We keep losing aircraft-panel jobs because customers don't want a gantry over every fixture. I want a floor-standing six-axis robot arm that comes with its own orbital hole-making head. It should carry 300 kg, head included, and reach 2.5 m to the wrist centre. Panels stand all round it, so it has to work through the full circle. The three big axes should manage 90°/s or better, and it should repeat to ±0.1 mm. Keep arm, head and floor fixings under 1,450 kg, and the head under 135 kg, because customers will hang a clamping foot on it later. Some will fit their own tools, so the tool face is ISO 9409-1-160.

The head must make any hole from 14 to 20 mm without a tool change, with at least 80 mm of feed, and must check its distance to the panel before it cuts. It runs indoors in aluminium and carbon dust, and the carbon conducts. ISO 10218-1 applies, and I want hard stops on the big axes that catch the loaded arm at full speed. The drive cabinet is a separate project: it feeds 400 V servos and 24 V brakes, and the arm must unplug from it at floor level. The cell's hose pack brings the head its power, signals, air and cooling water.

Plan on 200 a year. I need parts and assembly at about €60,000 each, without the cabinet. We're a normal machine builder: milling, turning, grinding, gear cutting, sheet metal, welding, painting and assembly in house. Foundries, forges, heat treaters, moulders, extruders, platers and board makers are all within a day's drive.

## Design

**What the arm has to hold**

The full load weighs 300 × 9.81 = 2,943 N. I take its centre 0.17 m beyond the tool face, half the head's depth, so 0.41 m from A5. At full reach that gives 4.2 kN m at the elbow (A3) and 7.5 kN m at the shoulder (A2). With the links' own weight, A2 sees about 13 kN m, an estimate. The feed pushes with 3 kN, and with 5 kN at peak.

**1. Reach and the full circle**

- The shoulder stands 350 mm out from A1. The link is 1,150 long; the forearm is 1,000, with a drop of 41. A2 stops 5° above level, so reach is 350 + 1,150 cos 5° + 1,001 = 2,496 mm.
- A1 turns ±185°. A fixed stop cannot allow more than one turn, so the column's lug pushes a trailing stop along a track in the base, which lets it slide 73 mm to either side before it meets the wall.
- The harness rises through a hollow A1 reducer, inside a tube of 88 mm bore. An outside loop would have to wrap 370° round the base.

**2. Lifting 13 kN m with a 7 kN m drive**

- Without help, A2 needs about twice the motor and reducer of A1.
- A coil spring with a fairly even pull, 31 kN upright and 42 kN at full lean 183 mm further on, has a rate of 60 N/mm and stores ½ × 42 kN × 0.70 m = 14.7 kJ. At 2 J/cm³ that takes 58 kg of wire.
- A hydropneumatic cylinder does the same at about 40 kg complete, an estimate. With a 63 bore, 40 rod and 225 bar it pulls 1,861 mm² × 22.5 MPa = 42 kN. On a lever of just under 195 mm that takes off about 8.1 kN m and leaves about 5.
- At 310 bar when hot, the 76 × 63 tube sees 167 MPa at its bore. S355 yields at 355, and the swing from 168 to 270 bar adds and removes only 55 MPa, so it is enough.

**3. Where the wrist motors go**

- The forearm is about 216 mm wide inside. Two 120 mm motors side by side need 240, so only one fits at the wrist.
- A4 and A5 stand on the rear plate and drive through 645 mm splined shafts. They leave 36 mm between them, so A6 sits inside the forearm, on the wrist's centre line.
- Pinions of 20 teeth drive wheels of 84. Concentric shafts and mitre gears carry A5 and A6 onward.

**4. Torque, axis by axis**

Output is motor torque × ratio × 0.85, or less where the reducer limits it.

| Axis | Motor, N m | Ratio | Rated / peak, kN m | Need |
|---|---|---|---|---|
| A1 | 32 | 225 | 6.1 / 15 | acceleration, and the thrust when drilling sideways |
| A2 | 32 | 255 | 6.9 / 17 | about 5 at full reach, 6 leaning right back |
| A3 | 30 | 249 | 6.3 / 11.5 | 4.2 plus the forearm's weight |
| A4 | 12 | 4.2 × 45 | 1.9 / 4.5 | 1.2 |
| A5 | 12 | 4.2 × 47 | 1.95 / 4.5 | 1.2 |
| A6 | 12 | 121 | 1.1 / 2.5 | 300 kg up to 0.37 m off axis |

Cycloidal reducers with built-in main bearings carry each joint. A1 and A2 share one motor type and the wrist axes another, which serves the price.

**5. Iron where it bends, aluminium where it is lifted**

- Base, column, link, wrist body and neck are ductile iron. Aluminium has under half its stiffness for the same section.
- Forearm, swing housing and gear housing are A356, because their weight loads both A2 and A3.
- An M16 screw at about 120 kN would press 570 MPa into aluminium under its head. A hard steel ring under the twelve A3 screws brings that to about 125 MPa.
- At 200 a year, sand patterns pay. Die-casting tools would not, and welded links would cost more labour each.

**6. One cutter, many holes**

- A radial slide would need its own actuator on the rotating part. I use two nested sleeves, each 2.5 mm eccentric. Their relative angle sets an orbit radius of 0 to 5 mm, so a 12 mm cutter makes 12 to 22 mm holes. Both servos stand still.
- Each drives through 10:1 gearing and a 30:90 toothed belt. The belt's 535 N on a 71.6 mm radius limits torque to 38 N m.
- The spindle body turns with the inner sleeve, so a slip ring and rotary union supply it.
- In line with A6, the 700 mm unit would load A5 with 2,943 × 0.59 = 1.7 kN m. Slung crosswise it is 1.2. The tool line crosses the A6 axis, so feed thrust does not twist A6.
- A 16 × 5 ball screw and two profile rails give 100 mm of feed. An air cylinder moves a laser distance sensor 50 mm forward to measure, then back.

**7. Stops that give way**

Each end of A1 and A2 has a cup of S355 steel, 30 × 58 with a 3.5 wall. It bears the drive's peak: 17 kN m / 0.234 m = 73 kN at A2, or 250 MPa in the wall against a yield of 355. In a crash it should fold at about 100 kN over 35 mm, absorbing 3.5 kJ, and is then replaced. A3 has a polyurethane buffer on a steel pin.

**8. Keeping carbon dust off live parts**

The connection box has welded seams and gaskets on lid and back. The harness leaves it through a split, sealed entry in a cast wall. One motor plug and one data plug release the arm. The arm's cables are clamped on both sides of each joint that they cross. The head's lines end at one socket and two water couplings.

**Making the pieces**

- *Sand cast, then machined:* the iron and A356 parts above, the gear cover and the iron head housing. Heavy spots get risers or chills.
- *Gears, 16MnCr5:* spur gears hobbed, mitres milled gap by gap, then case-hardened with ground seats. Flanks stay unground to save cost. Backlash of 0.14 to 0.16 mm per mesh costs about 0.6 arc minutes at A6.
- *Turned, ground where bearings, seals or fits need it:* shafts, quill, bearing cartridges, eccentric sleeves, pins, stop buffers, cylinder tube, piston and rod, gland, tool flange, motor flange, hubs, rings, caps and pulleys. Both eccentric seats of the outer sleeve are ground in one holding.
- *Milled:* 7075 adapter, 6061 deck, head brackets and plates, steel manifold, rod eye and trailing stop, acetal clamps.
- *Cut from sheet or plate:* connection box, covers, cable tray, pressure rings, nut plates; foundation plates by plasma.
- *Gaskets* are cut from foam. The resolver board is made outside.
- *Bought:* motors, reducers, bearings, seals, accumulators, spindle, rails, ball screw, encoder, slip ring, sensor, connectors.

**Assembly and service**

1. Base on trestles: trailing stop, A1 reducer, cable tube, column, A1 motor.
2. A2 reducer and motor, buffers, link, A3 reducer, forearm, A3 motor.
3. Build the wrist on a bench, setting the mitres with shims. Mount it with twenty M10 screws, then push in the connecting shafts and rear motors.
4. Pin the counterbalance; lay the harness into open clamps; close the tray and box.
5. Bolt down with eight M24, fit adapter and finished head, fill, charge and set zero.

In service, belts are checked through a window, and a side cover opens to the A6 motor's plugs.

**Check against the brief**

- 300 kg: to be tested. With all six axes loaded, the harness bears a mean of 18 A a main core. That gives A2 5.7 kN m, short of the 6 it needs leaning right back, and A3 5.4, which leaves 1.2 for the forearm's weight. That weight must be worked out, and long holds at A2 need the brakes or thicker cores. A3 and A5 also need specially rated reducers; catalogue units of this size give about 60 % of the torque.
- 2.5 m reach: met to the rounding, at 2,496 mm.
- Full circle: met, 370°.
- 90°/s: met for moves of seconds; the slowest big axis does 101°/s at 4,290 rpm. Rated motor torque holds only to 3,000 rpm, which is 71 to 80°/s on the big axes.
- ±0.1 mm: to be tested. There are no encoders on the arm's outputs, and A6 gear backlash alone is about 0.1 mm at the cutter tip with the feed fully out. The lost motion of all six axes must be added up there first; if it is too much, the outputs need encoders or the A6 gears a closer mesh.
- Mass: met by estimate, 1,290 kg in all and 120 kg for the head.
- 14 to 20 mm holes: met, 12 to 22. Feed: met, 100 mm. Distance check: met by the laser.
- ISO 9409-1-160: met, with eleven M12 and a 12 mm dowel hole on 160 mm, 200 h8 outside and 100 H8 inside.
- Hard stops at full speed: missed. At A1 the payload brings ½ × 300 × (1.83 × 2.91)² = 4.3 kJ against 3.5, and the arm adds more. The whole arm also exceeds 3.5 kJ at A2. At A3 the payload brings ½ × 300 × (1.87 × 1.41)² = 1.0 kJ onto a polyurethane wall of 12 mm. That is 87 kN on average even if the wall could be squeezed flat. Before release all three axes need folding steel stops that catch the whole loaded arm without its brakes, proved by crushing samples and by running a loaded arm into every stop with its brakes open. The model doesn't have these stops yet: it still has the 3.5 kJ cups at A1 and A2 and the polyurethane buffer at A3. The rest of ISO 10218-1 needs a risk assessment, and tests of brakes and stopping times with the cabinet.
- Dust: to be tested with carbon dust on the box, the cable entry, the plugs and the 400 V slip ring.
- Cabinet and hose pack connections: met.
- €60,000: not costed. Shared motors, sand castings and unground flanks serve it; the special reducers work against it. Quotes for bought parts and castings, and our own hours, must be added up.
- Weak spot: with the head alone on the flange, 3 kN of thrust at full reach passes the rated torque of the big axes, though not their peak. Drilling sideways puts 3 × 2.96 = 8.9 kN m on A1, against 6.1. Drilling upward puts about 8.4 on A2, against 6.9, and 6.1 plus the forearm's weight on A3, against 6.3. A5 is then at about its rated torque, and so is A4 when the wrist is bent sideways. Thrust must be capped there.
- The first castings should be X-rayed.

design.py (build123d, millimetres) builds the pieces and their assembly, and ends with product, the parts list, where each made piece names the folder of its shop programs. Its other words: bodies: what moves as one, the first standing still; joins: how the copies of a body hold; joints: a tree, each at 0 in the pose drawn; loops: pins that close a linkage; couples: gears, screws, belts and cables; followers: pushed along until they touch; order: each copy with the way it comes from, and how far; show: about six seconds of the product at work; stands: false if it is held, hung or bolted down; mounted: what a wall, door or bench holds; along: threaded on before the wire is fixed; pushed: stays until it is moved on; carries: the load of its use; yearly: how many are made in a year; spec: the ratings, loads, sizes and flows of such a product; drives: what moves each axis; tools: tool points with their payload; harnesses: wires and cables with their ends, holds and runs, cut to length. Part 1 of 7:

FILE: design.py
"""Six-axis arm for 300 kg and 2.5 m of reach, with an orbital hole-making head."""
import functools
import itertools
import math
from collections import namedtuple

from build123d import *


PLATE_T = 25
SHOULDER = (350, 675)
LINK_L, FOREARM_L, FOREARM_DROP, WRIST_L = 1150, 1000, 41, 240
TURN, LEAN, DIP = 14, 17.5, 41.5  # column about the vertical, link arm from upright, forearm below level
ELBOW, CENTRE = (0, LINK_L), (0, 0)

# Metric threads: pitch, clearance hole, head across, key
PITCH = {3: 0.5, 4: 0.7, 5: 0.8, 6: 1, 8: 1.25, 10: 1.5, 12: 1.75, 16: 2, 20: 2.5, 24: 3}
CLEAR = {3: 3.4, 4: 4.5, 5: 5.5, 6: 6.6, 8: 9, 10: 11, 12: 13.5, 16: 17.5, 24: 26}
HEAD = {3: 5.5, 4: 7, 5: 8.5, 6: 10, 8: 13, 10: 16, 12: 18, 16: 24, 24: 36}
KEY = {3: 2.5, 4: 3, 5: 4, 6: 5, 8: 6, 10: 8, 12: 10, 16: 14}
CLINCH = {3: (4.2, 6.3, 1.5), 4: (5.4, 7.9, 2)}  # self-clinching nuts: shank, body, height
PLAY = 0.06  # off the diameter of a spigot or a sliding shaft


def polar(r, angle, at=CENTRE):
    return at[0] + r * math.cos(math.radians(angle)), at[1] + r * math.sin(math.radians(angle))


def circle_of(count, d, at=CENTRE, start=None):
    """A bolt circle; it straddles the centre line unless the first angle is given."""
    return tuple(polar(d / 2, (180 / count if start is None else start) + 360 * k / count, at) for k in range(count))


def grid(first, second):
    return [(a, b) for a in first for b in second]


def both(half):
    """An outline from its half, mirrored in the first axis."""
    return [*half, *[(a, -b, *r) for a, b, *r in reversed(half) if b]]


# Cycloidal reducers, from the flange's seat toward the output; back and front: (diameter, length) of the case
Reducer = namedtuple("Reducer", "d t back front carrier length pilot bore case_bolts case_m sunk out_bolts out_m")
A1_BOLTS = (*(polar(108, a) for a in range(-114, 115, 19)), *grid((-88, -116), (-112, 112)))
RV1 = Reducer(450, 30, (390, 8), (400, 118), 360, 130, 140, 104, circle_of(20, 426), 12, 0, A1_BOLTS, 16)
RV2 = Reducer(406, 32, (340, 8), (346, 115), 300, 125, 140, 50, circle_of(16, 376), 16, 17, circle_of(16, 190), 16)
RV3 = Reducer(300, 25, (246, 6), (250, 100), 216, 110, 120, 50, circle_of(16, 276), 12, 0, circle_of(12, 170), 16)
RV4 = Reducer(244, 28, (194, 44), (194, 28), 166, 33, 100, 47, circle_of(20, 218), 10, 11, circle_of(12, 140), 10)
RV5 = Reducer(204, 16, (168, 4), (168, 62), 146, 68, 90, 42, circle_of(16, 186), 8, 0, circle_of(18, 120), 10)
RV6 = Reducer(200, 16, (160, 33), (160, 16), 138, 18, 80, 32, circle_of(12, 180), 8, 9, circle_of(12, 120), 8)
PILOT_H, INPUT_D, INPUT_SEAL = 3, 48, (68, 10)

# Servo motors: flange and body across, corner notch, length, pilot, bolt circle, screw, shaft, its length, flange's thickness, plug, end cover's corner
Servo = namedtuple("Servo", "size body notch length pilot pcd m shaft reach flange plug corner")
MAIN_SERVO = Servo(180, 160, 26, 290, 130, 215, 12, 32, 50, 14, 28, 48)
ELBOW_SERVO = Servo(180, 160, 26, 235, 130, 215, 12, 32, 50, 14, 28, 48)
WRIST_SERVO = Servo(120, 120, 17, 212, 80, 145, 8, 15, 25, 11, 21, 16)
SOCKET_WAYS = ("+X", "-X", "+X", "-Z", "-Z", "+Z")  # how the sockets are swivelled, A1 to A6
KEY_W, KEY_SEAT = 5, 3  # DIN 6885 keys 5 x 5
TIGHT, SHRINK, K5 = 0.02, 0.04, 0.01  # interference of small gears and bearing rings, and of hubs put on hot; oversize of a small bearing's seat
Spline = namedtuple("Spline", "teeth d bore neck")
SPLINE_MODULE, RUN_OUT, SHAFT_SPLINE, TUBE_SPLINE = 0.8, 9, Spline(17, 15, 12.8, 11.4), Spline(35, 29.4, 27, 25.8)  # the wrist drives' involute splines
SPLINE_TIGHT, SPLINE_HUB, SPLINE_SLIDING = 0, 0.05, 0.07  # off the thickness of a pressed shaft's teeth, a hub's gaps and a sliding shaft's teeth
# A5's wheel and mitres slide on by hand and are set with retaining compound; their splines' flanks see 40 MPa at most at the peak of 113 N m.
SPOT_DEPTH, FEELER_GAP, LONG_GAUGE, SHORT_GAUGE = 2, 1.5, 56.5, 21.5  # a spot face; a mastering cartridge's feeler at rest, and its lengths

# Hard stops of A1 and A2. Each buffer is a mild steel cup that bears the drive's peak (57 kN at A1, 73 kN at A2) without a mark.
# In a crash it folds at about 100 kN over 35 mm, takes 3.5 kJ and so limits the force on the castings; it is then replaced.
BUFFER_D, BUFFER_L, BUFFER_WALL, BUFFER_FLOOR, BUFFER_STROKE = 30, 58, 3.5, 4, 35

# Base
BASE_HALF, BASE_H, BASE_ROOF, FOOT_T, BASE_WALL = 415, 245, 213, 25, 16
BASE_CONE = [(362, FOOT_T), (288, 135), (250, BASE_H)]  # radius, height
BASE_FOOT = [(150, 150), (335, 160), (408, 245, 60), (408, 305, 20), (298, BASE_HALF, 20), (150, BASE_HALF)]
WING_SIDE, WING_PLAN = [(208, FOOT_T), (136, 135), (78, BASE_H)], [(190, 116), (90, 91)]  # half length and height; y and how much longer there
FORK_SLOT = (222, 397, 82, 184)
NOSE_HALF, NOSE_SIDE = 168, [(-200, 0), (-384, 0), (-384, FOOT_T), (-334, 314), (-200, 314)]
CHAMBER, BULKHEAD, ENTRY_AT, ENTRY_HOLE = (18 - NOSE_HALF, NOSE_HALF - 18, 42, 198, 20), (-286, -274), (0, 125), 60  # the connection box's room ends at a cast wall
ENTRY_FRAME, ENTRY_INSERT, ENTRY_T, ENTRY_BOLTS = (58, 44), (40, 37), 28, grid((-49, 49), (-32, 32))  # half sizes of the harness's gland
TUNNEL = [(0, BASE_H), (592, BASE_H), (592, 279), (506, 301), (506, 340), (0, 340)]  # the column's stop lug passes through the nose
TRAIL_Z, TRAIL_X, TRAIL_FOOT, TRAIL_POST, TRAIL_FORK, TRAIL_TRAVEL, TRAIL_PLAY = 262, (-336, -298, -258), (84, 58), (40, 28), 40, 73, 0.5  # A1's trailing stop
A1_BUFFERS = [(way, side * TRAIL_POST[0] / 2, (sum(TRAIL_X[:2]) / 2, TRAIL_Z)) for way, side in (("+Y", 1), ("-Y", -1))]
TRAIL_COVER, TRAIL_BOLTS = (158, 48, 8), grid((-140, -100, -35, 35, 100, 140), (TRAIL_Z - 39, TRAIL_Z + 39))  # half length, half height, thickness
BOND_AT, BOND_Z = (-345, 110), CHAMBER[2]  # the base's earth screw
SUMP_Z, SUMP_SEAL_Z, SUMP_SEAL, A1_DRAIN, A1_DRAIN_X = 223, 233, (120, 12), (0, 229), 266
TRAY_D, TRAY_T, TRAY_BOLTS = 746, 3, [polar(356, middle + side) for middle in (0, 180) for side in (-30, -10, 10, 30)]
FOOT_CIRCLE, CORNERS = 920, (45, 135, 225, 315)
FOOT_BOLTS = [polar(FOOT_CIRCLE / 2, a + side) for a in CORNERS for side in (-7.5, 7.5)]
FOOT_PINS = circle_of(4, FOOT_CIRCLE)
PLATE_HALF = [(405, 112), (445, 152), (545, 152), (597, 98)]
PLATE_ANCHORS, PLATE_JACKS = [(530, -116), (530, 116), (558, 0)], [(518, 0)]

# Rotating column
SKIRT = [(0, 250), (486, 250), (486, 340), (470, 346), (452, 384), (404, 404), (340, 410), (0, 410)]  # diameter, height
SKIRT_ROOM = [(0, 240), (460, 240), (456, 335), (416, 380), (364, 380), (360, 375), (0, 375)]
COLUMN_SEAT, WELL_FLOOR, WELL_R = BASE_H + RV1.length, 410, 124
A1_MOTOR, A1_MOTOR_Z = (-150, 0), 418
TUBE_NECK, TUBE_FIT = RV1.bore - 4, RV1.bore + 2 * SHRINK
COLUMN_PLAN = [(-440, -150), (-20, -150, 90), (130, -55), (600, -55), (600, 55), (390, 55, 200), (270, 102, 300), (-100, 168, 300), (-440, 40)]
COLUMN_SIDE = [(-200, 345), (-262, 400, 80), (-400, 538), (-415, 650), (60, 668), (150, 345)]
TOWER_Y, TOWER_R, CUP_R, A2_MOTOR_Y = -55, 218, 178, -18
TOWER_BACK = [((135, 630), 155), ((135, 502), 155)]
TOWER_SIDE = [(-20, 345), (-20, 600), SHOULDER, (420, 469), (305, 410, 150), (228, 368), (215, 345)]
WELL = [(0, WELL_R), (-120, 138, 60), (-256, 96, 20), (-256, -132, 30), (-60, -132, 100), (0, -WELL_R)]
TOWER_POCKET, WELL_WINDOW = [(142, 425, 14), (280, 425, 30), (372, 474, 10), (275, 485, 30), (190, 545, 60), (142, 620, 8)], (-45, 25, 495, 585)
PIVOT, PIVOT_D, PIVOT_Y = (-410, 593), 116, (-206, 45)
PIVOT_BOSSES, PIVOT_BOSS_Z = grid(PIVOT[:1], (-156, 14)), PIVOT[1] + 67
# Folded up (A2 -140, A3 150), the robot hangs on three DIN 580 eyebolts: an M24 on the tower, and an M20 in each flank
LIFTING_PAD, LIFTING_EYE, LIFTING_Z = (305, 359, -12, 42, 14), (332, 15), 897
FLANK_EYE, FLANK_EYE_Y = (-215, 427), (-166, 150)
A1_LUG_SIDE, A1_LUG_PLAN = [(236, 250), (292, 250), (292, 276, 8), (236, 304)], [(292, 21, 6), (252, 27, 8), (236, 46)]
A1_LUG_BACK, A1_LUG_SPREAD = [(464, 250), (498, 250), (498, 336), (464, 350), (440, 382), (410, 382), (410, 292), (464, 292)], 26  # the skirt is thicker behind the lug
A1_FILLER = (80, 0)
A1_GAUGE, A1_NOTCH, A1_GAUGE_Z = polar(260, 242), polar(260, 242 - 30), NOSE_SIDE[-1][1] + FEELER_GAP + LONG_GAUGE  # A1 is mastered at -30
A2_GAUGE, A2_NOTCH, A2_LUG_Y = polar(234, 85, SHOULDER), polar(234, 85 + 45), -96  # A2 at -45
A2_GAUGE_Y = A2_LUG_Y + FEELER_GAP + LONG_GAUGE
A2_STOP_R, A2_STOP_Y, A2_STOPS = 234, -141, ((188, 1), (41, -1))  # where the link's lug stands half way through a buffer's stroke, and which way it moves
A2_LUG_ANGLE, A2_LUG_R, A2_LUG_HALF, A2_BLOCK_Y = 132, (184, 254), 32, (-236, -124)
ABUTMENT_FACE = A2_LUG_HALF + BUFFER_L - BUFFER_STROKE / 2
ABUTMENT_ROOT = [(196, -40), (256, -2), (226, 92), (90, 116), (90, 100)]  # radius, and distance behind the buffer's seat
ABUTMENT = {TOWER_Y: [(196, 0), (254, 0), (222, 88), (150, 88)], A2_STOP_Y - 17: [(214, 0), (252, 0), (242, 28), (200, 28)]}
TOWER_BOSS, TOWER_BOSS_Y = polar(226, 184, SHOULDER), -85
A2_PLUGS = circle_of(2, 226, SHOULDER, 70)

# Link arm; rows: height, half width, half width of the outer face, y of the inner face, of the crease and of the outer face
LINK_ROWS = [(-200, 186, 160, -176, -235, -300), (0, 186, 150, -178, -255, -360), (200, 178, 133, -192, -282, -404), (380, 160, 110, -232, -316, -432), (560, 139, 92, -259, -336, -446),
             (740, 123, 92, -262, -328, -443), (900, 124, 108, -248, -305, -424), (1030, 138, 126, -226, -282, -388), (1150, 151, 141, -208, -262, -349), (1310, 160, 150, -200, -245, -318)]
LINK_ROOM = [(30, 163, 128, -206, -258, -320), (200, 161, 120, -212, -282, -384), (380, 144, 100, -248, -316, -416), (560, 123, 82, -275, -336, -430), (740, 107, 82, -278, -328, -427),
             (900, 108, 96, -264, -305, -408), (1030, 120, 110, -252, -282, -372), (1150, 126, 116, -248, -270, -333), (1250, 82, 72, -248, -264, -311)]
HUB_Y, HUB_D, HUB_BORE, HUB_FLOOR = TOWER_Y - RV2.length, 344, 230, -215
ELBOW_Y = -210
CRANK = polar(195, 192)  # the counterbalance's pin on the link arm
LUG_Y = (-310, -270)
LINK_BOSSES, LINK_BOSS_Y = grid((-70, 70), (460, 610)), -450
LINK_WINDOWS = [(0, 440), (0, 700)]
SLING_FLATS = [((-429, 846), (-418, 912)), ((-404, 226), (-389, 160))]  # from the straight side to the round one, in (y, z)
STRIP_ANGLES, STRIP_Y, STRIP_BOLTS = (-47, 52), -250, (-36, 36)
A3_STOP_R, A3_BUFFER_D, A3_LUGS = 202, 64, (-7.5, 42.5)
A2_LUG, A3_BUFFER = polar(226, A2_LUG_ANGLE), (0, LINK_L - A3_STOP_R)
STOP_PIN_D, STOP_L, STOP_SEAT, A3_CAP, A3_CAP_Y = 40, 32, 50, (230, 14), ELBOW_Y - 27
A3_PLUGS, A3_PLUG_X = grid((ELBOW_Y - 10,), (LINK_L - 52, LINK_L + 52)), 152  # drain and filler
CRANK_SEAT, CRANK_D, CRANK_HEAD, CRANK_BOLTS = LUG_Y[0] + 4, 44, (76, 10), circle_of(3, 60, start=45)

# Forearm; rows: x, half width, bottom, top, fullness
ARM_ROWS = [(-150, 86, -198, 114, 7), (-30, 100, -192, 138, 4.5), (90, 108, -184, 142, 3.4), (210, 112, -176, 124, 2.8), (330, 117, -169, 96, 2.3), (450, 121, -164, 82, 2), (570, 121, -162, 80, 2)]
ARM_WALL, ARM_BACK, ARM_FRONT, ARM_PLATE = 13, -150, 585, 22
ARM_LINE = (0, -FOREARM_DROP)
BARREL_D, BARREL_Y = 330, -204
ARM_SEAT, ARM_FLOOR, A3_RING = ELBOW_Y + RV3.length, -66, (140, 195, 8)  # a steel ring spreads the screws' load on the aluminium
A3_NOTCH, A3_LUG_Y = (190, 0), BARREL_Y + 2  # A3 is mastered at 90
A3_GAUGE, A3_GAUGE_Y = (A3_NOTCH[0], LINK_L), A3_LUG_Y - FEELER_GAP - SHORT_GAUGE
A3_CUP_D, A3_FLANGE_Y, A3_FLANGE_T, A3_OPENING, A3_FLANGE_BOLTS = 256, 36, 18, 200, circle_of(8, 226)
ARM_CUP = [(0, 18), (A3_CUP_D, 18), (A3_CUP_D + 28, 36), (A3_CUP_D + 24, 126), (0, 126)]
ARM_PADS, ARM_PAD_Z = (-120, 235), 158
ARM_RIB, ARM_BEAD = [(380, -98), (392, -116, 8), (546, -110), (546, -98)], [(0, 300), (44, 300), (44, 420), (38, 438), (24, 450), (0, 450)]
ARM_BOSS, ARM_BOSS_Y = (58, -210), -114
HAND_HOLE, HAND_RIM, HAND_Y = (190, 400, -91, 9), (174, 416, -107, 25, 52), 124
HAND_BOLTS, GROMMETS = [*grid((182, 408), (-FOREARM_DROP,)), *grid((245, 345), (-99, 17))], grid((250,), (18 - FOREARM_DROP, -18 - FOREARM_DROP))
SHAFT_OFFSET = 78
REAR_MOTORS = [(0, -FOREARM_DROP + side * SHAFT_OFFSET) for side in (1, -1)]

# Wrist, from the point where its axes meet
BODY_BACK, BODY_WEB, BODY_FRONT = ARM_FRONT - FOREARM_L, -372, -265
NECK_BACK, NECK_FLANGE, NECK_D, NECK_FAR, NECK_NEAR = BODY_FRONT + RV4.length, 18, 108, 58, -88
DRUM_D, DRUM_Y, DRUM_FLOOR, A5_RING = 224, (62, 150), 140, (97, 143, 4)  # the ring lies under the screws
SWING_END, CROSS_X = 203, 138
SWING_BARREL = [(0, 105), (112, 105), (176, 125), (196, 138), (202, 152), (202, 184), (200, 186), (200, SWING_END), (0, SWING_END)]
CHEEK_R, CHEEK_FLOOR, CHEEK_FACE, COVER_T = 84, -96, -116, 13
CHEEK_BOLTS = [polar(53, a, (CROSS_X, 0)) for a in (-105, -62, 62, 105)]
COVER_BOLTS = [polar(73, 110), polar(73, 250), (80, 64), (80, -64), (174, 28), (174, -28)]
CAP_BOLTS = circle_of(4, 172)
MODULE, PINION_TEETH, WHEEL_TEETH, CHEEK_TEETH, FACE_W = 1.5, 20, 84, 46, 14
A4_WHEEL_BORE, CHEEK_BORE, END_WASHER = 45 - SHRINK - TIGHT, 15 - K5, (5.3, 22, 2.5)
A4_WHEEL_X, A5_WHEEL_X, PINION_END, CHEEK_GEAR = -345, -365, -478, 99
CROSS_END = CHEEK_GEAR + FACE_W - 0.3  # short of its gear's face, so that the end washer clamps the gear
Mitre = namedtuple("Mitre", "module teeth face bore front back hub")  # lengths from the cone's apex
SMALL_MITRE, LARGE_MITRE = Mitre(3, 16, 9, 15 - K5, 20.5, 33.5, 28), Mitre(4, 20, 14, TUBE_SPLINE.bore, 35, 54, 44)  # at 140 C they slide on by hand
FLANK_HEIGHTS = (-1.1, 0.1, 1.3)  # in modules over the pitch cone
QUILL_X, QUILL_D = (NECK_BACK + 4, -68), 66
CARTRIDGE_D, CARTRIDGE_RIM, CARTRIDGE_Z, CARTRIDGE_BOLTS = 54, 74, (36, 92), circle_of(4, 64)
CARTRIDGE_GROOVE, CARTRIDGE_SEAL = (CARTRIDGE_RIM - 2.3, 89, 91), (71.5, 1.5)  # an O-ring 71 x 1.5, stretched into the lower cartridge's rim, shuts the cheek's gear room
SLEEVE_D, SLEEVE_L, SLEEVE_SEAT, SHAFT_L, FILLER = 25, 42, 20, 645, (-60, 0)
# Off each tooth. A spur mesh has 0.14 and jams only if its centres close by 0.19, against 0.11 from hardening and spigots; the mitres are set by shims.
BACKLASH, MITRE_BACKLASH = 0.07, 0.08  # 0.5 arc minutes at A5 and 0.6 at A6; the flanks stay as hardened
LARGE_SHIM, SMALL_SHIM, PULLEY_KEY = 2, CARTRIDGE_Z[0] - SMALL_MITRE.back, 14
MITRE_SPACER = -LARGE_MITRE.back - LARGE_SHIM - QUILL_X[1]
NEEDLES, NEEDLE_THRUST = (15, 21, 16), (15, 28, 4)  # HK 1516, and AXK 1528 between its washers
TUBE_END, TUBE_NECK_X = -SMALL_MITRE.back - NEEDLE_THRUST[2], QUILL_X[1] + 2
PINION_BEARING, PINION_SEAL, SLEEVE_SEAL, SLEEVE_SEAL_X = (17, 40, 12), (22, 35, 6), (SLEEVE_D, 42, 7), BODY_BACK + 10
# Each pinion stands between a 6203 and an NK 12/16, 90 apart. At A4's rated torque and 3000 rpm the needles bear 660 N and last 30,000 h
PINION_SHOULDER, PINION_NEEDLES, PINION_NEEDLES_X = BODY_BACK + PINION_BEARING[2], (12, 19, 16), A4_WHEEL_X + FACE_W + 4
WHEEL_BEARING, WHEEL_BEARING_X, WHEEL_SHOULDER = (40, 62, 12), A5_WHEEL_X - 14, A4_WHEEL_X - 1  # a 61908 in the body's web carries the A5 wheel's hub
WHEEL_BOSS_X, WHEEL_HUB_END = WHEEL_BEARING_X + WHEEL_BEARING[2], WHEEL_SHOULDER - 0.5
RAM_HOLES, RAM_HOLE_D = circle_of(3, 58), 6  # a ram's three pins pass the A5 wheel here, and bear on the 61908's outer ring
CHEEK_SEAL, CHEEK_SEAL_Z, SEAL_LEAD, A6_CAP = (80, 95, 8), 80.5, 1, (RV6.bore, 7)
RACE_SEAT, RACE_Y = 74, -80  # the cheek seal runs on a ground ring, shrunk onto the neck
IDLER_PIN_D, IDLER_BEARING_Z = 18, (CHEEK_GEAR + 1.5, CHEEK_GEAR + 12.5)
PINIONS = [(0, SHAFT_OFFSET), (0, -SHAFT_OFFSET)]
# Each gear room of the wrist has a filler and a drain: the way they look, level and place
BODY_PLUGS = [("-Z", -121, (-357, 0)), ("+Y", 121, (-357, 0))]
NECK_PLUGS = [("-Z", -73.2, (0, -12)), ("+X", 73.2, (-12, 0))]
SWING_PLUGS = [("-Z", -101, (158, 0)), ("+Z", 101, (158, 0))]
CHEEK_DRAIN = ("+X", 184, (-106, 0))
CASE_KEEPERS, WRIST_DOWEL = circle_of(4, 218, start=0), polar(109, 54)  # they keep the wrist together off the arm, and clock it on
A4_GAUGE, A5_GAUGE_R, A5_NOTCH_Y, A6_GAUGE_X, FLANGE_NECK = polar(109, -54), 124, 55, 226, 196  # A4 and A6 are mastered at 0, A5 at 90
A5_GAUGE_Y, A6_GAUGE_Y = A5_NOTCH_Y + FEELER_GAP + SHORT_GAUGE, FLANGE_NECK / 2 + FEELER_GAP + SHORT_GAUGE
KEEPERS = [(25, SHAFT_OFFSET), (-25, -SHAFT_OFFSET)]
TOOL_HOLES = circle_of(12, 160, start=0)  # ISO 9409-1-160-11-M12: the first is the dowel's

# Counterbalance, along its rod from the rear pivot. Oil on the rod side stands at 168 bar with the link upright, and at 225 bar
# (270 in a quick move, 310 at most when hot) after the full stroke of 183; the rod then pulls 42 kN, which takes 8.1 kN m off A2.
BALANCER_Y, BALANCER_BORE, ROD_D, TUBE_D = -235, 63, 40, 76
CAP_X, TUBE_X, GLAND_X, GLAND_BORE, MANIFOLD_W = 62, (84, 390), (375, 450), 68, 104
ROOT_D, BEVEL, BACKING_L = BALANCER_BORE + 1, 3.5, 6  # cap and tube form a V of 60 degrees, welded through onto the cap's spigot: 36 MPa at most
BREATHER_AT = (0, TUBE_X[0] + 14)
PORT, SPLAY, MANIFOLD_H, CROSS_DRILLING, GAUGE_AT = (388, 72), 23, 98, (422, 0), (410, 0)
GLAND_BOLTS, EYE_NECK, PISTON_X, PIN_D = circle_of(6, 85), 62, (110, 155), 40
EYE_BEARING, EYE_SHOULDER, PIN_SEAT = (PIN_D, 68, 38), 60, 62  # SL04 5008

# Connection box, on its sloping face: x up the slope, z into the box
BOX_FOOT, BOX_SLOPE, BOX_L, SHEET = (-556, 14), 72, 340, 2
BOX_BEND, BOX_LEGS, SEAM_GAP = 80, (160, 132), 0.2
LID = (10, 330, -38, 158)
LID_BOLTS = grid((LID[0] + 9, LID[1] - 9), (LID[2] + 9, LID[3] - 9))
POWER_AT, DATA_AT, EARTH_AT = (256, -124), (162, -76), (110, 60)
POWER_BOLTS, DATA_BOLTS = grid((POWER_AT[0] - 65, POWER_AT[0] + 65), (POWER_AT[1] - 16, POWER_AT[1] + 16)), circle_of(4, 38, DATA_AT)
BOX_BOLTS = [(-369, 62), (-326, 296)]
GASKET_T, GASKET_FREE = 2, 3
NOSE_LEAN = math.degrees(math.atan2(NOSE_SIDE[3][0] - NOSE_SIDE[2][0], NOSE_SIDE[3][1] - FOOT_T))
BACK_FOOT, BACK_BEND, BACK_LEG, BACK_WINDOW = -9.5, 190, 107.5, (16, 175, *CHAMBER[:2], CHAMBER[4])  # the box's back wall, up the nose's face
BACK_GASKET, BACK_GASKET_T, BACK_GASKET_FREE = (1, BACK_BEND - 1, 1 - NOSE_HALF, NOSE_HALF - 1, 5), 4, 6
BOARD_SIZE, BOARD_AT = (164, 90), (146, 80)
BOARD_BOLTS = grid((-76, 76), (-39, 39))
BOARD_PLUGS = [*grid(range(-61, 50, 22), (36,)), (-54, -32)]  # pin 1 of the six resolver sockets and of the data socket
DATA_NETS = ["+24V", "GND", "RS485_A", "RS485_B"]


def resolver_nets(axis):
    return ["EXC_P", f"SIN{axis}_P", f"COS{axis}_P", f"TEMP{axis}", "SCREEN", "EXC_N", f"SIN{axis}_N", f"COS{axis}_N", "GND"]


# Harness clamps: place in the side view, y of the pad, way of the bundle
TRUNK_D, BRANCH_D, CLAMP_H = 42, 32, 50
CENTRE_BOLTS = grid((-18, 18), (-68, 68))
COLUMN_CLAMPS = [(polar(226, a, SHOULDER), 64, a + 90) for a in (-70, 42)]
LINK_CLAMPS = [((0, 570), -235, 90)]
BELLY_CLAMP, BELLY_Z = (150, 20), -190

# Head, from the middle of the tool flange
DECK_X, DECK_HALF, DECK_Z = (-242, 399), 120, (-98, -18)
DECK_TAPER, TRAY_Z, CHANNEL_Z, RAIL_Z, RAIL_Y = 247, -58, -68, -82, 72
HANGER_X, HANGER_Y, HANGER_END, HANGER_HOLE, HANGER_BORE = -232, (36, 96), -250, (68, -120), 40.5
HANGER_T, WATER_PORTS = 4, grid((56, 78), (-222,))
HANGER_FACE = HANGER_X - 2 * HANGER_T
SADDLE_Z, SCREW_LINE, TOOL_LINE, TOOL_TIP = -112, (0, -96), (0, -228), 477
BOX_X, HOUSING_END, HOUSING_D = (38, 111), 265, 194
ECCENTRIC, GROOVE_W, PULLEY_RIM = 2.5, 3.4, 53
BELT_PITCH, SMALL_TEETH, LARGE_TEETH, BELT_CENTRES, BELT_ANGLE = 5, 30, 90, 149.83, 21.5
HEAD_MOTORS = [polar(BELT_CENTRES, 180 - side * BELT_ANGLE, TOOL_LINE) for side in (1, -1)]
HEAD_MOTOR_X, BELT_X, BELT_W, GEARBOX_BOLTS = (4, 24), (62, 82), 15, circle_of(4, 92)
INNER_LINE = (0, TOOL_LINE[1] + ECCENTRIC)
# Each sleeve runs in two angular-contact bearings, back to back. A ring nut, set with thread locker, draws the rear inner ring up to 1.5 kN of preload
INNER_BEARING, INNER_RACE, OUTER_BEARING, OUTER_RACE, FRONT_RACE = (100, 125, 13), 93, (150, 176, 13), 115, 252
RING_NUT_T, RING_NUT_PITCH, THREAD_RELIEF = 12, 1.5, 3
DRIVE_PIN = (0, 46.5)
PULLEY_BORE, NOSE_BORE = 50 - SHRINK, 100 - SHRINK - TIGHT
CLOCKING_HOLE, NOSE_PIN = (0, 190), (0, 295)  # they clock the two eccentrics
BELT_SLACK, BELT_TAKE_UP, NUT_PLATE_T = 5, 2, 5  # how far a gearbox slides in and out
BELT_WINDOW, WINDOW_BOLTS = (-178, -108, -320, -212), [*grid((-190,), (-150, -228, -310)), (-118, -125), (-100, -334)]
RING_FACE, RING_KEY = -88, (29, -82)  # the face that bears the rotor's sockets, and the way to its clamp screw
FEED_CLAMP, DECK_DOWELS, COLLAR_H = (12, 9.5), grid((-107, 107), (0,)), 5
DOWEL_SLOT, DOWEL_FLOAT, DOWEL_DEPTH = 8.04, 1, 10  # the front dowel locates the deck; the rear one, in a slot, only clocks it
COLLAR_D, COLLAR_R, DECK_PLUG = 218, 6, (-22, 66)
ADAPTER_BOLTS = grid((-106, 106), (-104, -70, 70, 104))
DECK_COVER_BOLTS = [*grid((128, 182, 235), (-111, 111)), *grid((235,), (-55, 0, 55))]
RAIL_X, RAIL_HOLES = (-5, 395), range(20, 381, 30)
RAIL_BOLTS = [x for x in RAIL_HOLES if x not in (110, 140, 230)]
CARRIAGES, CARRIAGE_BOLTS = grid((66, 226), (-RAIL_Y, RAIL_Y)), grid((-20, 20), (-26.5, 26.5))
NUT_BOLTS = [polar(19, a, SCREW_LINE) for a in (0, 45, 135, 180)]
THRUST_X, THRUST_BOLTS, FEED_BOLTS = DECK_X[0] - 20, grid((-26, 0, 26), (-55,)), circle_of(4, 66, SCREW_LINE)
FEED_X, SUPPORT_X, SUPPORT_BOLTS = THRUST_X - 32, (186, 200), grid((193,), (-20, 20))
COUPLING_FLANGE = FEED_X + 8
FEED_STOP_X, FEED_STOP_HALF = (-80, 20), 8  # the ball nut's flange meets this rib, between its screws, 3 behind the feed's travel
BELT_COVER_BOLTS = [*(polar(95, a, TOOL_LINE) for a in (-80, -27, 27, 80)), *grid((-191,), range(-310, -149, 40)), (-85, -127.2), (-85, -333.2)]
CAP_RING_BOLTS, SCALE_BOLTS, SPINDLE_BOLTS = circle_of(6, 189), circle_of(6, 140), circle_of(6, 93)
HUB_BOLTS, ENCODER_BOLTS, SLIP_BOLTS = circle_of(4, 100, start=0), circle_of(4, 112), circle_of(4, 93, start=0)
CLIP_Y, CLIP_BOLTS, P_CLIP = 105, grid((110, 228), (-120,)), (16, 7)
SIDE_LINE, SIDE_X = (-135, -165), (178, 288)
SIDE_FOOT_BOLTS, CLEVIS, TONGUE, CLEVIS_T = grid((-135,), (-190, -140)), (162, SIDE_LINE[0]), 12, 8  # the tongue's half width and half height
YOKE_BOLTS, SENSOR_BOLTS, SENSOR_Z = grid((-147, -123), (-174,)), [(321, -146), (335, -112)], -154

BASE = Pos(0, 0, PLATE_T)
COLUMN = BASE * Rot(0, 0, TURN)
LINK = COLUMN * Pos(SHOULDER[0], 0, SHOULDER[1]) * Rot(0, LEAN, 0)
ARM = LINK * Pos(0, 0, LINK_L) * Rot(0, DIP - LEAN, 0)
WRIST = ARM * Pos(FOREARM_L, 0, -FOREARM_DROP)
SWING = WRIST * Rot(0, 90 - DIP, 0)
FLANGE = SWING * Pos(WRIST_L, 0, 0) * Rot(0, -90, 0) * Rot(0, 0, -TURN)
BOX = BASE * Pos(BOX_FOOT[0], 0, BOX_FOOT[1]) * Rot(0, -BOX_SLOPE, 0) * Rot(180, 0, 0)
NOSE = BASE * Pos(NOSE_SIDE[2][0], 0, FOOT_T) * Rot(0, NOSE_LEAN - 90, 0)
CRANK_AT = polar(195, 192 - LEAN, SHOULDER)
PIN_SPAN = math.dist(CRANK_AT, PIVOT)
BALANCER = COLUMN * Pos(PIVOT[0], BALANCER_Y, PIVOT[1]) * Rot(0, -math.degrees(math.asin((CRANK_AT[1] - PIVOT[1]) / PIN_SPAN)), 0)


# Features. Each works on the open BuildPart. A sketch across X is drawn in (y, z), across Y in (x, z), across Z in (x, y).

ACROSS = {"X": Plane.YZ, "Y": Plane.XZ, "Z": Plane.XY}
CUT = Mode.SUBTRACT
NOTED = []
Bore = namedtuple("Bore", "kind way level at d depth more")


def piece(function):
    """Builds a piece once, and keeps the list of its holes and threads."""
    @functools.cache
    def built(*sizes):
        NOTED.append([])
        return function(*sizes), NOTED.pop()

    @functools.wraps(function)
    def make(*sizes):
        return built(*sizes)[0]
    make.holes = lambda *sizes: built(*sizes)[1]
    return make


def threads(make, *sizes):
    if __name__ != "__main__":  # only the assembly needs them
        return []
    return [{"male": h.kind == "male", "d": h.d, "pitch": h.more, "from": list(spot(h.way, h.level, h.at)), "to": list(spot(h.way, h.level, h.at) - toward(h.way) * h.depth)}
            for h in make.holes(*sizes) if h.kind in ("male", "tap", "tap through")]


def note(kind, way, level, points, d, depth, more=0):
    NOTED[-1] += [Bore(kind, way, level, at, d, depth, more) for at in points]


def spot(axis, level, at=CENTRE):
    point = list(at)
    point.insert("XYZ".index(axis[-1]), level)
    return Vector(*point)


def toward(way):
    return spot(way, -1 if way[0] == "-" else 1)


def seat(way, level, at=CENTRE, turn=0):
    """The place on a face that looks along way: z points out of it."""
    return Plane(spot(way, level, at), ACROSS[way[-1]].x_dir, toward(way)).location * Rot(0, 0, turn)


def seats(frame, way, level, points):
    return [frame * seat(way, level, at) for at in points]


def sketch_plane(axis, level):
    return Plane(spot(axis, level), ACROSS[axis].x_dir, ACROSS[axis].z_dir)


def outline(corners):
    """A face through corners (a, b) or (a, b, radius)."""
    with BuildSketch() as face:
        with BuildLine():
            Polyline(*[c[:2] for c in corners], close=True)
        make_face()
        for corner in corners:
            if len(corner) > 2:
                fillet(face.vertices().sort_by_distance((*corner[:2], 0))[0], corner[2])
    return face.sketch


def oblong(a0, a1, b0, b1, r=None):
    return [(*c, r) if r else c for c in ((a0, b0), (a1, b0), (a1, b1), (a0, b1))]


def hull(*circles):
    """A face of arcs and their tangents round circles (centre, radius), listed anticlockwise."""
    ways = [math.degrees(math.atan2(q[1] - p[1], q[0] - p[0]) - math.acos((r - s) / math.dist(p, q))) for (p, r), (q, s) in zip(circles, circles[1:] + circles[:1])]
    with BuildSketch() as face:
        with BuildLine():
            for k, (p, r) in enumerate(circles):
                q, s = circles[(k + 1) % len(circles)]
                CenterArc(p, r, ways[k - 1], (ways[k] - ways[k - 1]) % 360)
                Line(polar(r, ways[k], p), polar(s, ways[k], q))
        make_face()
    return face.sketch


def pad(axis, shape, start, end, mode=Mode.ADD):
    """Extrudes corners, or a face, along the axis."""
    face = outline(shape) if isinstance(shape, list) else shape
    return extrude(sketch_plane(axis, start) * face, amount=end - start, dir=spot(axis, 1), mode=mode)


def boss(axis, d, start, end, points=(CENTRE,), mode=Mode.ADD):
    with BuildSketch() as rounds:
        with Locations(*points):
            Circle(d / 2)
    return pad(axis, rounds.sketch, start, end, mode)


def bore(axis, d, start, end, points=(CENTRE,)):
    boss(axis, d, start, end, points, CUT)


def broken(profile, edge):
    """A profile of (diameter, length) with a chamfer on each square outside corner."""
    ring = [(d / 2, z) for d, z in profile]
    sense = sum(p[0] * q[1] - q[0] * p[1] for p, q in zip(ring, ring[1:] + ring[:1]))
    out = []
    for p, q, r in zip(ring[-1:] + ring[:-1], ring, ring[1:] + ring[:1]):
        a, b = math.dist(p, q), math.dist(q, r)
        bend = ((q[0] - p[0]) * (r[1] - q[1]) - (q[1] - p[1]) * (r[0] - q[0])) / (a * b)
        if edge and q[0] and bend * math.copysign(1, sense) > 0.99 and min(a, b) > 1.9 * edge:
            out += [(2 * (q[0] + (n[0] - q[0]) * edge / h), q[1] + (n[1] - q[1]) * edge / h) for n, h in ((p, a), (r, b))]
        else:
            out.append((2 * q[0], q[1]))
    return out


def turned(profile, axis="Z", at=CENTRE, edge=0.5, mode=Mode.ADD):
    """Revolves a profile of (diameter, length) about the axis."""
    radial, along = ACROSS[axis].x_dir, spot(axis, 1)
    half = Plane(spot(axis, 0, at), radial, radial.cross(along)) * outline([(d / 2, z) for d, z in broken(profile, edge)])
    return revolve(half, Axis(spot(axis, 0, at), along), mode=mode)


def holes(way, level, points, profile):
    with BuildPart() as cutter:
        turned(profile, edge=0)
    add([seat(way, level, at) * cutter.part.solid() for at in points], mode=CUT)


def drill(way, level, points, d, depth, through=False, kind="drill"):
    holes(way, level, points, [(0, 0), (d, 0), (d, -depth), (0, -depth - (0 if through else 0.182 * d))])
    note(kind + " through" * through, way, level, points, d, depth)


def ream(way, level, points, d, depth, through=False):
    drill(way, level, points, d, depth, through, "ream")


def clearance(way, level, points, m, depth, sunk=0):
    """Holes for screws of size m, counterbored if sunk."""
    mouth = [(HEAD[m] + 2, 0), (HEAD[m] + 2, -sunk)] if sunk else []
    holes(way, level, points, [(0, 0), *mouth, (CLEAR[m], -sunk), (CLEAR[m], -depth), (0, -depth)])
    note("drill through", way, level, points, CLEAR[m], depth)
    note("counterbore", way, level, points if sunk else [], HEAD[m] + 2, sunk)


def tap(way, level, points, m, depth, through=False, pitch=None):
    """Tapped holes; a blind one is drilled three pitches deeper."""
    pitch = pitch or PITCH[m]
    core, end = round(m - pitch + 0.01, 1), -depth - 3 * pitch
    holes(way, level, points, [(0, 0), (m, 0), (m, -depth), *([(0, -depth)] if through else [(core, -depth), (core, end), (0, end - 0.182 * core)])])
    note("tap" + " through" * through, way, level, points, m, depth, pitch)


def spot_faces(way, level, points, m):
    """Flat seats for screw heads, sunk into a cast face down to this level."""
    mouth = level + SPOT_DEPTH * (1 if way[0] == "+" else -1)
    holes(way, mouth, points, ring(0, HEAD[m] + 2, -SPOT_DEPTH, 0))
    note("counterbore", way, mouth, points, HEAD[m] + 2, SPOT_DEPTH)


def gauge_notch(way, level, at):
    """The feeler of a mastering cartridge finds its lowest point."""
    drill(way, level, [at], 6, 1)


def male(way, level, d, length, pitch=None):
    note("male", way, level, [CENTRE], d, length, pitch or PITCH[d])


def recess(way, level, d, depth, points=(CENTRE,), through=False, lead=0.5):
    """A bored seat with a lead-in."""
    holes(way, level, points, [(0, 0), *([(d + 2 * lead, 0)] if lead else []), (d, -lead), (d, -depth), (0, -depth)])
    note("seat" + " through" * through, way, level, points, d, depth, lead)


def moved(points, by):
    return [(a + by[0], b + by[1]) for a, b in points]


def ring(bore_d, d, start, end):
    return [(bore_d, start), (d, start), (d, end), (bore_d, end)]


# Outer bodies of the links

def wing(inset=0):
    """The two fork-lift wings of the base."""
    with BuildPart() as body:
        for (y0, dx0), (y1, dx1) in itertools.pairwise([(BASE_HALF - inset, 0), *WING_PLAN]):
            with BuildSketch(sketch_plane("Y", y0)):
                with BuildLine():
                    flank = ThreePointArc(*[(x + dx0 - inset, z) for x, z in WING_SIDE])
                    Polyline(flank @ 1, (-150, BASE_H), (-150, FOOT_T), flank @ 0)
                make_face()
            extrude(amount=math.hypot(dx1 - dx0, y1 - y0), dir=(dx1 - dx0, y1 - y0, 0))
        split(bisect_by=Plane.YZ, keep=Keep.TOP)
        mirror(about=Plane.YZ)
        mirror(about=Plane.XZ)
        turned([(0, 0), (1000, 0), (1000, 188 - inset), (490, BASE_H - 3 - inset), (0, BASE_H - 3 - inset)], edge=0, mode=Mode.INTERSECT)
    return body.part


def base_cone(inset=0, top=BASE_H):
    with BuildPart() as body:
        with BuildSketch(Plane.XZ):
            with BuildLine():
                flank = ThreePointArc(*[(r - inset, z) for r, z in BASE_CONE])
                Polyline(flank @ 1, (0, BASE_H), (0, 0), (BASE_CONE[0][0] - inset + 2, 0), flank @ 0)
            make_face()
        revolve(axis=Axis.Z)
        for side in (1, -1):  # flat flanks let the forks through
            pad("X", oblong(side * (FORK_SLOT[0] - inset), side * BASE_HALF, 0, BASE_ROOF), -BASE_HALF, BASE_HALF, CUT)
        if top < BASE_H:
            split(bisect_by=Plane.XY.offset(top), keep=Keep.BOTTOM)
    return body.part


def trail_outline(half_length, half_height, r=None):
    return oblong(-half_length, half_length, TRAIL_Z - half_height, TRAIL_Z + half_height, r)


@functools.cache
def base_casting():
    with BuildPart() as room:
        add(base_cone(BASE_WALL, BASE_ROOF))
        pad("X", oblong(-NOSE_HALF, NOSE_HALF, BOND_Z - BASE_WALL, BASE_H), -400, BULKHEAD[1], CUT)
        pad("X", oblong(*CHAMBER), BULKHEAD[1], -150)
        bore("X", 18, BULKHEAD[1], BULKHEAD[1] + 12, moved(ENTRY_BOLTS, ENTRY_AT))  # bosses keep the gland's screw holes blind
    with BuildPart() as base:
        add(wing())
        boss("Z", 750, 0, FOOT_T)
        pad("Z", oblong(-208, 208, -BASE_HALF, BASE_HALF), 0, FOOT_T)
        for sx, sy in grid((1, -1), (1, -1)):
            pad("Z", [(sx * x, sy * y, *r) for x, y, *r in BASE_FOOT], 0, FOOT_T)
        add(wing(18), mode=CUT)
        for side in (1, -1):
            pad("X", oblong(side * FORK_SLOT[0], side * (FORK_SLOT[1] - 2), *FORK_SLOT[2:], 16), -400, 400, CUT)
            pad("Z", [(x, side * y) for x, y in ((-276, FORK_SLOT[0]), (276, FORK_SLOT[0]), (184, FORK_SLOT[1]), (-184, FORK_SLOT[1]))], 0, FOOT_T + 1, CUT)
        add(base_cone())
        pad("Y", NOSE_SIDE, -NOSE_HALF, NOSE_HALF)
        turned(TUNNEL, edge=0, mode=CUT)
        add(room.part, mode=CUT)
        boss("X", 28, 200, A1_DRAIN_X, [A1_DRAIN])
        turned([(0, 200), (108, 200), (108, SUMP_SEAL_Z), (140, SUMP_SEAL_Z), (148, SUMP_Z), (330, SUMP_Z), (330, BASE_H), (0, BASE_H)], edge=0, mode=CUT)  # the A1 reducer's sump
        pad("X", oblong(*CHAMBER), -400, BULKHEAD[0], CUT)  # the harness's way in
        bore("X", ENTRY_HOLE, *BULKHEAD, [ENTRY_AT])
        pad("X", trail_outline(TRAIL_COVER[0] + 2, TRAIL_COVER[1] + 2, 6), TRAIL_X[0], TRAIL_X[0] + 8)
        pad("X", trail_outline(TRAIL_COVER[0] + 2, TRAIL_COVER[1] + 2, 6), -400, TRAIL_X[0], CUT)  # the trailing stop's track
        pad("X", trail_outline(TRAIL_POST[0] / 2 + TRAIL_TRAVEL + BUFFER_L, TRAIL_FOOT[1] / 2 + TRAIL_PLAY), *TRAIL_X[:2], CUT)
        pad("X", trail_outline(TRAIL_POST[0] / 2 + TRAIL_TRAVEL + BUFFER_STROKE + 2, TRAIL_POST[1] / 2 + 2), TRAIL_X[1], TRAIL_X[2] + 2, CUT)
        pad("Y", [(-190, 0), (190, 0), (176, 12, 10), (-176, 12, 10)], -420, 420, CUT)  # only the feet stand on the plates
    return base.part


def clamp_pad(at, y, angle, root):
    pad("Y", hull(*[(p, 15) for p in clamp_bolts(BRANCH_D, at, angle)]), y, root)


def beside(angle, r, across, at=CENTRE):
    """A point so far across a radius, anticlockwise."""
    return polar(across, angle + 90, polar(r, angle, at))


def abutment_outline(angle, side, corners):
    return [beside(angle, r, side * (ABUTMENT_FACE + behind), SHOULDER) for r, behind in corners]


def buffer_place(angle, side):
    return Plane(spot("Y", A2_STOP_Y, beside(angle, A2_STOP_R, side * ABUTMENT_FACE, SHOULDER)), (0, 1, 0), spot("Y", 0, beside(angle, 0, -side))).location


def buffer_threads():
    return [{"male": False, "d": 6, "pitch": PITCH[6], "from": list(buffer_place(*stop).position), "to": list((buffer_place(*stop) * Pos(0, 0, -15)).position)} for stop in A2_STOPS]

@functools.cache
def column_casting():
    far_side = lambda edge: all(corner.Y > 0 for corner in edge.vertices())
    with BuildPart() as tail:
        pad("Y", COLUMN_SIDE, -200, 200)
        pad("Z", COLUMN_PLAN, 300, 950, Mode.INTERSECT)
        fillet(tail.edges().filter_by(far_side).filter_by_position(Axis.Z, 640, 700), 50)
    with BuildPart() as tower:
        pad("Y", hull((SHOULDER, TOWER_R), *TOWER_BACK), TOWER_Y, 200)
        pad("Z", COLUMN_PLAN, 300, 950, Mode.INTERSECT)
        uprights = tower.edges().filter_by(Axis.Z).filter_by_position(Axis.X, 0, 600)
        fillet([edge for edge in tower.edges().filter_by(far_side) if edge not in uprights], 30)
        chamfer(tower.faces().sort_by(Axis.Y)[0].edges(), 10)
        pad("Y", TOWER_SIDE, TOWER_Y, 200)
        pad("Z", COLUMN_PLAN, 300, 950, Mode.INTERSECT)
    with BuildPart() as backing:
        turned(A1_LUG_BACK, edge=0)
        pad("Z", [CENTRE, polar(300, -A1_LUG_SPREAD), polar(300, A1_LUG_SPREAD)], BASE_H, WELL_FLOOR, Mode.INTERSECT)
    with BuildPart() as lug:
        pad("Y", A1_LUG_SIDE, -50, 50)
        pad("Z", both(A1_LUG_PLAN), BASE_H, WELL_FLOOR, Mode.INTERSECT)
    with BuildPart() as column:
        turned(SKIRT, edge=3)
        add([tail.part, tower.part])
        pad("Y", [(10, WELL_FLOOR), (200, WELL_FLOOR), (200, 700), (-70, 700), (-20, 560, 80)], -200, TOWER_Y, CUT)
        turned([(0, PIVOT_Y[0]), (84, PIVOT_Y[0]), (88, -184), (104, -182), (108, -168), (PIVOT_D + 4, -164), (PIVOT_D + 4, PIVOT_Y[1] + 8), (0, PIVOT_Y[1] + 8)], "Y", PIVOT, 4)
        for stop in A2_STOPS:  # each buffer stands on an abutment
            pad("Y", abutment_outline(*stop, ABUTMENT_ROOT), TOWER_Y, 15)
            loft([sketch_plane("Y", y) * outline(abutment_outline(*stop, corners)) for y, corners in ABUTMENT.items()])
        boss("Y", 34, TOWER_BOSS_Y, TOWER_Y, [TOWER_BOSS])
        pad("Y", hull((TOWER_BOSS, 8), (polar(222, 158, SHOULDER), 8)), TOWER_Y - 18, TOWER_Y)  # a rib joins it to the boss above
        pad("Y", hull((polar(228, 155, SHOULDER), 14), (polar(262, 150, SHOULDER), 12)), A2_LUG_Y + 4, TOWER_Y + 12)  # the boss above
        pad("Y", hull((A2_GAUGE, 22), (polar(226, 85, SHOULDER), 20)), TOWER_Y - 20, A2_GAUGE_Y)
        boss("Z", 22, PIVOT[1], PIVOT_BOSS_Z, PIVOT_BOSSES)
        pad("Z", hull(((-286, 106), 11), ((-280, 90), 11)), 580, 654)
        pad("Z", oblong(*LIFTING_PAD), 860, LIFTING_Z)
        boss("Y", 40, *FLANK_EYE_Y, [FLANK_EYE])
        pad("Z", [(-150, -160), (-150, -246, 12), (-92, -246, 12), (-84, -232), (10, -236, 6), (10, -160)], 344, A1_GAUGE_Z)  # lug for the gauge cartridge
        turned(SKIRT_ROOM, edge=0, mode=CUT)
        add([backing.part, lug.part])
        pad("Z", WELL, WELL_FLOOR, 950, CUT)
        bore("Z", 2 * WELL_R, WELL_FLOOR, 950)
        pad("Z", oblong(-244, -58, -92, 92, 24), WELL_FLOOR, A1_MOTOR_Z)
        pad("Z", [(-274, -132, 14), (-274, 92, 14), (-345, 62, 14), (-345, -132, 14)], 520, 700, CUT)
        turned([(0, A2_MOTOR_Y - 4), (2 * CUP_R - 30, A2_MOTOR_Y - 4), (2 * CUP_R - 8, A2_MOTOR_Y + 8), (2 * CUP_R + 8, 200), (0, 200)], "Y", SHOULDER, 0, CUT)
        boss("Y", 256, A2_MOTOR_Y - 5, A2_MOTOR_Y, [SHOULDER])
        pad("Y", TOWER_POCKET, A2_MOTOR_Y, 200, CUT)
        pad("Y", oblong(*WELL_WINDOW, 30), 60, 200, CUT)  # the harness passes here
        pad("Z", [(0, 0), (122, 0), (122, 108, 45), (0, 122)], WELL_FLOOR, 950, CUT)
        pad("Y", [(-274, 530), (-345, 530), (-345, 510, 10), (-274, 440, 10)], -118, 54, CUT)
        bore("Y", 46, A2_MOTOR_Y, 200, [(160, 772)])
        turned([(0, PIVOT_Y[0]), (32, PIVOT_Y[0]), (32, -132), (64, -120), (70, 100), (0, 100)], "Y", PIVOT, 0, CUT)
        bore("Z", RV1.bore - 12, COLUMN_SEAT, WELL_FLOOR)
        for clamp in COLUMN_CLAMPS:
            clamp_pad(*clamp, 25)
    return column.part


def link_loft(rows):
    with BuildPart() as body:
        for z, half, face, inner, crease, outer in rows:
            with BuildSketch(Plane.XY.offset(z)):
                with BuildLine():
                    for s in (1, -1):
                        Polyline((s * (half - 12), inner - 3), (s * half, inner - 15), (s * half, crease))
                        ThreePointArc((s * half, crease), (s * (0.66 * half + 0.34 * face), (crease + outer) / 2), (s * face, outer + 3))
                    ThreePointArc((face, outer + 3), (0, outer), (-face, outer + 3))
                    ThreePointArc((half - 12, inner - 3), (0, inner), (12 - half, inner - 3))
                make_face()
        loft()
    return body.part


@functools.cache
def link_skin():
    with BuildPart() as link:
        add(link_loft(LINK_ROWS))
        with BuildSketch(Plane.XZ.offset(150)):  # the round ends
            with Locations((0, LINK_L + 100), (0, -130)):
                Rectangle(500, 200)
            with Locations(ELBOW):
                Circle(RV3.d / 2 + 2, mode=CUT)
            Circle(166, mode=CUT)
        extrude(amount=350, mode=CUT)
        pad("X", [(-460, 160), (-460, -220), (-212, -220), (-212, -128), (-368, 40)], -250, 250, CUT)  # the foot's slant
        turned([(0, HUB_Y), (HUB_D, HUB_Y), (HUB_D, HUB_Y - 22), (0, HUB_Y - 22)], "Y", edge=3)
        turned([(0, ELBOW_Y), (RV3.d + 12, ELBOW_Y), (RV3.d + 12, ELBOW_Y - 18), (RV3.d - 30, ELBOW_Y - 40), (0, ELBOW_Y - 40)], "Y", ELBOW, 0)
        pad("Y", oblong(-250, 250, -250, 250), HUB_Y, -150, CUT)
        pad("Y", oblong(-250, 250, 1000, 1350), ELBOW_Y, -150, CUT)
        with BuildSketch(sketch_plane("Y", LUG_Y[1])):  # the counterbalance's lug
            add(hull((CRANK, 60), ((-100, -10), 52), ((-128, 170), 44)))
        with BuildSketch(sketch_plane("Y", LUG_Y[0] - 22)):
            add(hull(((CRANK[0] + 14, CRANK[1] + 14), 46), ((-100, 20), 36), ((-118, 150), 32)))
        loft()
        pad("Y", hull((A2_LUG, 26), (polar(160, 118), 36)), HUB_Y - 45, HUB_Y - 4)
        pad("Y", [(*beside(A2_LUG_ANGLE, *corner), 4) for corner in oblong(*A2_LUG_R, -A2_LUG_HALF, A2_LUG_HALF)], *A2_BLOCK_Y)  # this block meets the buffers
        boss("Y", 40, A2_BLOCK_Y[1], A2_LUG_Y, [A2_LUG])  # its horn only bears the mastering notch
        boss("Y", 30, LINK_BOSS_Y, -425, LINK_BOSSES)
        for (y0, z0), (y1, z1) in SLING_FLATS:
            with BuildSketch(Plane((0, y0, z0), (1, 0, 0), (0, z0 - z1, y1 - y0))):
                add(outline([(-62, 0, 6), (62, 0, 6), (58, abs(z1 - z0), 44), (-58, abs(z1 - z0), 44)]))
            extrude(amount=30, dir=(0, -1, 0), mode=CUT)
        boss("Y", 2 * STOP_PIN_D + 4, ELBOW_Y - STOP_SEAT - 12, ELBOW_Y, [A3_BUFFER])
        pad("Y", hull((A3_GAUGE, 12), ((150, LINK_L), 20)), A3_GAUGE_Y, ELBOW_Y)
        boss("X", 18, 130, A3_PLUG_X, A3_PLUGS)
        pad("Y", hull((CRANK, 42), (polar(130, 192), 58)), HUB_Y - 22, HUB_Y)
        for clamp in LINK_CLAMPS:
            clamp_pad(*clamp, -290)
        for angle in STRIP_ANGLES:
            pad("Y", [polar(r, 90 - angle + a, ELBOW) for r, a in ((140, -18), (161, -16), (161, 16), (140, 18))], STRIP_Y - 14, STRIP_Y + 14)
    return link.part


def arm_loft(rows, wall=0):
    with BuildPart() as body:
        for x, half, bottom, top, full in rows:
            reach = lambda c, s: (abs(c) ** full + abs(s) ** full) ** (-1 / full)
            ways = [polar(1, 10 * k - 90) for k in range(36)]
            with BuildSketch(Plane.YZ.offset(x)):
                with BuildLine():
                    add(Edge.make_spline([((half - wall) * c * reach(c, s), (top + bottom) / 2 + ((top - bottom) / 2 - wall) * s * reach(c, s), 0) for c, s in ways], periodic=True, parameters=list(range(37))))
                make_face()
        loft()
    return body.part


@functools.cache
def arm_skin():
    with BuildPart() as arm:
        add(arm_loft(ARM_ROWS))
        turned([(0, 535), (232, 535), (248, 552), (248, ARM_FRONT), (0, ARM_FRONT)], "X", ARM_LINE, 0)
        pad("Z", ARM_RIB, 12, 24)
        turned(ARM_BEAD, "X", polar(107, 133, ARM_LINE), 0)
        turned([(0, BARREL_Y), (BARREL_D - 8, BARREL_Y), (BARREL_D - 6, -186), (BARREL_D, -184), (BARREL_D + 2, -104), (BARREL_D - 16, -84), (250, -40), (0, -40)], "Y", edge=0)
        turned(ARM_CUP, "Y", edge=4)
        pad("Y", oblong(*HAND_RIM), 60, HAND_Y)
        for x in ARM_PADS:  # pads for a supplementary load: two bosses and a web each
            pad("Z", oblong(x - 13, x + 13, -30, 30), 80, ARM_PAD_Z)
            for side in (1, -1):
                pad("Z", oblong(x - 17, x + 17, side * 22, side * 58, 10), 80, ARM_PAD_Z)
        pad("Y", hull((ARM_BOSS, 36), ((45, -135), 48)), ARM_BOSS_Y, -70)
        pad("Z", hull(*[(at, 15) for at in clamp_bolts(BRANCH_D, BELLY_CLAMP, 90)]), BELLY_Z, -150)
        pad("Y", hull(*[(polar(A3_STOP_R, a), 20) for a in A3_LUGS], *[(polar(150, a), 28) for a in A3_LUGS[::-1]]), A3_LUG_Y, -172)  # each end of this rib is a stop
    return arm.part
